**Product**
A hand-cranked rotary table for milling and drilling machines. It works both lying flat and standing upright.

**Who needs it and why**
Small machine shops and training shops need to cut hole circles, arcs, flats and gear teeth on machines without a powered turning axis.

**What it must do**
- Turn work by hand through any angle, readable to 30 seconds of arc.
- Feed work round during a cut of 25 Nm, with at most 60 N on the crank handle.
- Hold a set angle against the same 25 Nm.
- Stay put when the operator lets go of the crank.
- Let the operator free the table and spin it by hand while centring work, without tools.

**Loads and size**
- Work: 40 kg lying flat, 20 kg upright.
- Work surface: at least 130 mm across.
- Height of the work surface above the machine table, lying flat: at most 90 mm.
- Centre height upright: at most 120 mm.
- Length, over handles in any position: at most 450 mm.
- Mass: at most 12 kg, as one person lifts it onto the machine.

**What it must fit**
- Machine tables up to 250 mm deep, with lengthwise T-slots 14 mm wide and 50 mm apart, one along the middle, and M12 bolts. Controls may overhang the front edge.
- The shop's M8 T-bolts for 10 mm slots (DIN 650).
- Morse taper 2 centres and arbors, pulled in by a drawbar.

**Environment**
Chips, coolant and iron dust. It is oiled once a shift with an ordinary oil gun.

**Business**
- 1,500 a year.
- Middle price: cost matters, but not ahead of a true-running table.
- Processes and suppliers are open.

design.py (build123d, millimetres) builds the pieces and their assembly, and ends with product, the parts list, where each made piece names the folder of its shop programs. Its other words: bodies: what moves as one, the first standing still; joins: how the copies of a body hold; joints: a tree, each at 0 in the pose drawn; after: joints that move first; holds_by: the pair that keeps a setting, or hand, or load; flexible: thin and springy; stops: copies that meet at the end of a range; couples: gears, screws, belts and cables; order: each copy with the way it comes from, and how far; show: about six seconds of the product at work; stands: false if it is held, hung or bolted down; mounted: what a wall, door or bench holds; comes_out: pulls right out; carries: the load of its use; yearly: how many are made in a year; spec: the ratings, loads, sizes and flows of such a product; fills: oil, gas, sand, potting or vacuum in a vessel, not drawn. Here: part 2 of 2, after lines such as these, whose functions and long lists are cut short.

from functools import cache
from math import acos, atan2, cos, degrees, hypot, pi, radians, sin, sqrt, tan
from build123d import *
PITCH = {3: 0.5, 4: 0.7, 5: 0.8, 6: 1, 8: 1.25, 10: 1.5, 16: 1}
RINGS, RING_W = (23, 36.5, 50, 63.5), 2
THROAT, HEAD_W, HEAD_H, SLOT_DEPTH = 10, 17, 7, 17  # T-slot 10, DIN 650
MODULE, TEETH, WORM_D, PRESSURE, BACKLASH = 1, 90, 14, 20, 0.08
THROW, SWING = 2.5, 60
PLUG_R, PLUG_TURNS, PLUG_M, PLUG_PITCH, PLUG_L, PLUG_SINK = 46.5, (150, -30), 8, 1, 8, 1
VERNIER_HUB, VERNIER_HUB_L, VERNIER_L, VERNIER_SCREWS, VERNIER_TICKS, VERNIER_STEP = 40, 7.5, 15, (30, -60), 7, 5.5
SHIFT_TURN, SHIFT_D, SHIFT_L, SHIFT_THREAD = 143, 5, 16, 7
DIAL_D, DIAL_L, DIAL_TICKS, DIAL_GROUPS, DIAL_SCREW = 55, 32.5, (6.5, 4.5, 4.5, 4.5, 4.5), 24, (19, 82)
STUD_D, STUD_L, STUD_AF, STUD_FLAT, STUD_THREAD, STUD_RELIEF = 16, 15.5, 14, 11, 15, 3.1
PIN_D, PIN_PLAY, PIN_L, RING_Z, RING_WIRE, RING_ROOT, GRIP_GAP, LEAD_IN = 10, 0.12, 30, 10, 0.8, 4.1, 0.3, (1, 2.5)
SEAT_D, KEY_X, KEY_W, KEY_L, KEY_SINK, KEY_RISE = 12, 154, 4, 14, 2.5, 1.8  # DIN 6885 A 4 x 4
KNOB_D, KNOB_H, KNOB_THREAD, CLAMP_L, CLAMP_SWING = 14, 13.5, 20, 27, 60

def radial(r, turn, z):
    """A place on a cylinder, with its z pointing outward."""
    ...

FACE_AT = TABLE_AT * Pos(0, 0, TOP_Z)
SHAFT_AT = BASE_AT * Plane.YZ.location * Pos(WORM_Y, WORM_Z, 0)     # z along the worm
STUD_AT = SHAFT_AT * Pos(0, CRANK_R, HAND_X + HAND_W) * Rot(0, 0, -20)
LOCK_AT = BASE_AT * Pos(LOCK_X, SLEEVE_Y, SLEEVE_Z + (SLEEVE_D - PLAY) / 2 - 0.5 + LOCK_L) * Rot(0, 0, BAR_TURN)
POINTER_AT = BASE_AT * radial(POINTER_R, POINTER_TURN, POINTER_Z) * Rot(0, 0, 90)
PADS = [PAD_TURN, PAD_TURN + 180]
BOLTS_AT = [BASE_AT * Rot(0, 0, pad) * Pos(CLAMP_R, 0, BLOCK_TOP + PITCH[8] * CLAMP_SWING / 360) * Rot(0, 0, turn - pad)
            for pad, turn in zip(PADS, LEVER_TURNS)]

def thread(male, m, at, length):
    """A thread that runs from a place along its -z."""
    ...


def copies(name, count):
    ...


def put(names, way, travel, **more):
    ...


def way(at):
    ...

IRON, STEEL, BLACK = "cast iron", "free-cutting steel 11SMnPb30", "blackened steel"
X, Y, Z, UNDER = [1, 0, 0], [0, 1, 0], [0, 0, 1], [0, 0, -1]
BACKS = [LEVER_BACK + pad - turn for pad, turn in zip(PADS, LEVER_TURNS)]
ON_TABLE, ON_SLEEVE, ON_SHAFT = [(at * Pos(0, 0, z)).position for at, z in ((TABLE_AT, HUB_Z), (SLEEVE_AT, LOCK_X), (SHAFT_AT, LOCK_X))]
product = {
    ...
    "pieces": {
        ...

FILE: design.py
        "Oil plug": {"bought": "taper screw plug DIN 906 M8 x 1", "material": "steel", "finish": BLACK, "threads": [{**thread(True, PLUG_M, Pos(), PLUG_L), "pitch": PLUG_PITCH}]},
        "Handwheel washer": {"bought": "ISO7089 M10", "finish": BLACK},
        "Handwheel nut": {"bought": "ISO4032 M10", "finish": BLACK},
        "Snap ring": {"bought": "round wire snap ring DIN 7993 B 10", "material": "spring steel", "finish": "steel", "flexible": True},
        "Oiler": {"bought": "press-in ball oiler 6 mm", "material": "brass", "finish": "nickel"},
        "Drive screw": {"bought": "round head grooved pin ISO 8746 2.5 x 6", "material": "steel", "finish": "steel"},
    },
    # Stop screw, plate adjusters and shaft nuts are the fitter's settings, and stand fixed as set
    "bodies": {
        "base": ["Base-1"],
        "table": ["Table-1", "Worm wheel-1", "Retaining plate-1", "Oiler-1", *copies("Wheel screw", 4), *copies("Plate screw", 4), *copies("Plate adjuster", 4)],
        "sleeve": ["Eccentric sleeve-1", "Vernier ring-1", "Shift lever-1", *copies("Ring screw", 2), "Thrust bearing-1"],
        "worm": ["Worm shaft-1", "Thrust washer-1", *copies("Shaft nut", 2), "Wave washer-1", "Key-1", "Handwheel-1", "Handwheel washer-1", "Handwheel nut-1", "Grip stud-1"],
        "dial": ["Dial-1", "Ring screw-3"],
        "grip": ["Grip-1", "Snap ring-1"],
        "lock screw": ["Lock screw-1", "Cross bar-1"],
        **{f"clamp {k}": [f"Clamp bolt-{k}", f"Clamp lever-{k}"] for k in (1, 2)},
    },
    # Oilers and grooved pins are sold over size and drawn at their holes' size
    "joins": [["Oiler-1", "Table-1", "press"], ["Oiler-2", "Base-1", "press"], ["Cross bar-1", "Lock screw-1", "press"], ["Snap ring-1", "Grip-1", "snap"],
              ["Worm wheel-1", "Table-1", "press"], *[[screw, "Base-1", "press"] for screw in copies("Drive screw", 2)]],
    "joints": [
        {"name": "table", "type": "hinge", "on": "base", "moves": "table", "at": ON_TABLE, "axis": Z},
        {"name": "lock", "type": "screw", "on": "base", "moves": "lock screw", "at": LOCK_AT.position, "axis": Z, "pitch": PITCH[6],
         "range": [0, 360 * 15], "comes_out": True},
        {"name": "mesh", "type": "hinge", "on": "base", "moves": "sleeve", "at": ON_SLEEVE, "axis": X, "range": [-SWING, 0],
         "after": {"lock": 180}, "holds_by": ["Lock screw-1", "Eccentric sleeve-1"]},
        # The wave washer's drag holds the grip's weight; the worm's thrust passes it by
        {"name": "crank", "type": "hinge", "on": "sleeve", "moves": "worm", "at": ON_SHAFT, "axis": X, "holds_by": ["Wave washer-1", "Vernier ring-1"]},
        # The dial is zeroed with its screw slackened; the screw is drawn tight
        {"name": "zero", "type": "hinge", "on": "worm", "moves": "dial", "at": (SHAFT_AT * Pos(0, 0, KEY_X)).position, "axis": X,
         "holds_by": ["Ring screw-3", "Handwheel-1"]},
        {"name": "grip", "type": "hinge", "on": "worm", "moves": "grip", "at": (STUD_AT * Pos(0, 0, STUD_L + PIN_L / 2)).position, "axis": X},
        *[{"name": f"clamp {k}", "type": "screw", "on": "base", "moves": f"clamp {k}", "at": at.position, "axis": Z, "pitch": PITCH[8],
           "range": [-CLAMP_SWING, back]} for k, (at, back) in enumerate(zip(BOLTS_AT, BACKS), 1)],
    ],
    "stops": [*[{"joint": "mesh", "at": end, "between": ["Eccentric sleeve-1", "Stop screw-1"]} for end in (-SWING, 0)],
              {"joint": "lock", "at": 0, "between": ["Lock screw-1", "Eccentric sleeve-1"]},
              *[{"joint": f"clamp {k}", "at": -CLAMP_SWING, "between": [f"Clamp bolt-{k}", f"Clamp block-{k}"]} for k in (1, 2)],
              *[{"joint": f"clamp {k}", "at": back, "between": [f"Clamp lever-{k}", "Table-1"]} for k, back in enumerate(BACKS, 1)]],
    "couples": [{"follows": "table", "drive": "crank", "ratio": 1 / TEETH, "between": ["Worm wheel-1", "Worm shaft-1"]}],
    "order": [
        {"put": ["Base-1"]},
        put("Oiler-2", Z, 10),
        put(copies("Oil plug", 2), UNDER, 12),
        {"group": "table", "steps": [{"put": ["Table-1"]}, put("Oiler-1", Z, 15), put("Worm wheel-1", UNDER, 40), put(copies("Wheel screw", 4), UNDER, 40)]},
        put("@table", Z, 70),
        put("Retaining plate-1", UNDER, 15),
        put(copies("Plate adjuster", 4), UNDER, 15),
        put(copies("Plate screw", 4), UNDER, 25),
        {"group": "worm", "steps": [{"put": ["Worm shaft-1"]}, put("Eccentric sleeve-1", X, 160)]},
        put("@worm", X, 125, turn={"at": ON_SLEEVE, "axis": X, "angle": -SWING}),
        put("Sleeve flange-1", X, 85),
        put(copies("Flange screw", 4), X, 20),
        put("Stop screw-1", Y, 25),
        put("Stop nut-1", Y, 15),
        {"group": "lock", "steps": [{"put": ["Lock screw-1"]}, put("Cross bar-1", LOCK_AT.x_axis.direction, 30)]},
        put("@lock", Z, 45),
        put("Vernier ring-1", X, 75),
        put(["Thrust bearing-1", "Thrust washer-1"], X, 65),
        *[put(name, X, 60) for name in (*copies("Shaft nut", 2), "Wave washer-1")],
        *[put(name, way(SHAFT_AT * radial(0, turn, 0)), 15) for name, turn in zip(("Shift lever-1", *copies("Ring screw", 2)), (SHIFT_TURN, *VERNIER_SCREWS))],
        put("Key-1", Z, 15),
        put("Dial-1", X, 60),
        put("Handwheel-1", X, 60),
        put("Handwheel washer-1", X, 20),
        put("Handwheel nut-1", X, 20),
        put("Ring screw-3", way(SHAFT_AT * radial(0, DIAL_SCREW[1], 0)), 15),
        put("Grip stud-1", X, 15),
        put("Snap ring-1", X, 32),
        put("Grip-1", X, 42),
        *[put(f"Clamp block-{k}", way(radial(0, pad, 0)), 35) for k, pad in enumerate(PADS, 1)],
        put(copies("Clamp bolt", 2), Z, 30),
        *[put(f"Clamp lever-{k}", at.x_axis.direction, 12) for k, at in enumerate(BOLTS_AT, 1)],
        put("Pointer-1", way(POINTER_AT), 10),
        put(copies("Drive screw", 2), way(POINTER_AT), 10),
        put(copies("Tenon", 2), UNDER, 10),
        put(copies("Tenon screw", 2), UNDER, 20),
    ],
    "show": [{"move": {"crank": -2160}, "seconds": 4, "steady": True},
             {"move": {"clamp 1": -CLAMP_SWING, "clamp 2": -CLAMP_SWING}, "seconds": 0.8},
             {"move": {"lock": 180}, "seconds": 0.6},
             {"move": {"mesh": -SWING}, "seconds": 0.8}],
    "carries": [{"on": ["Table-1"], "newtons": 400}],
    "fills": [{"in": "Base-1", "of": "mineral oil", "litres": 0.07}],
    "stands": False,
    "mounted": ["Base-1"],
    "spec": {
        "mates": [["Table-1", "MT2 socket", FACE_AT.position, Z],
                  ["Table-1", "T-slot 10", (FACE_AT * Pos(RINGS[2], 0, HEAD_H - SLOT_DEPTH)).position, FACE_AT.x_axis.direction],
                  *[[name, "slot tenon 14"] for name in copies("Tenon", 2)]],
        "size": [379, 216, 102],
        "work": [{"drive": "crank", "by": "hand", "out": "table", "travel": 4, "newtons": 25000}],  # 4 degrees a turn, at 25 Nm
        "loads": [{"on": "Table-1", "newtons": 400, "way": UNDER, "at": FACE_AT.position},
                  {"on": "Table-1", "newtons": 200, "way": Y, "at": FACE_AT.position},  # standing upright
                  {"joint": "table", "newton_metres": 25}],
    },
}
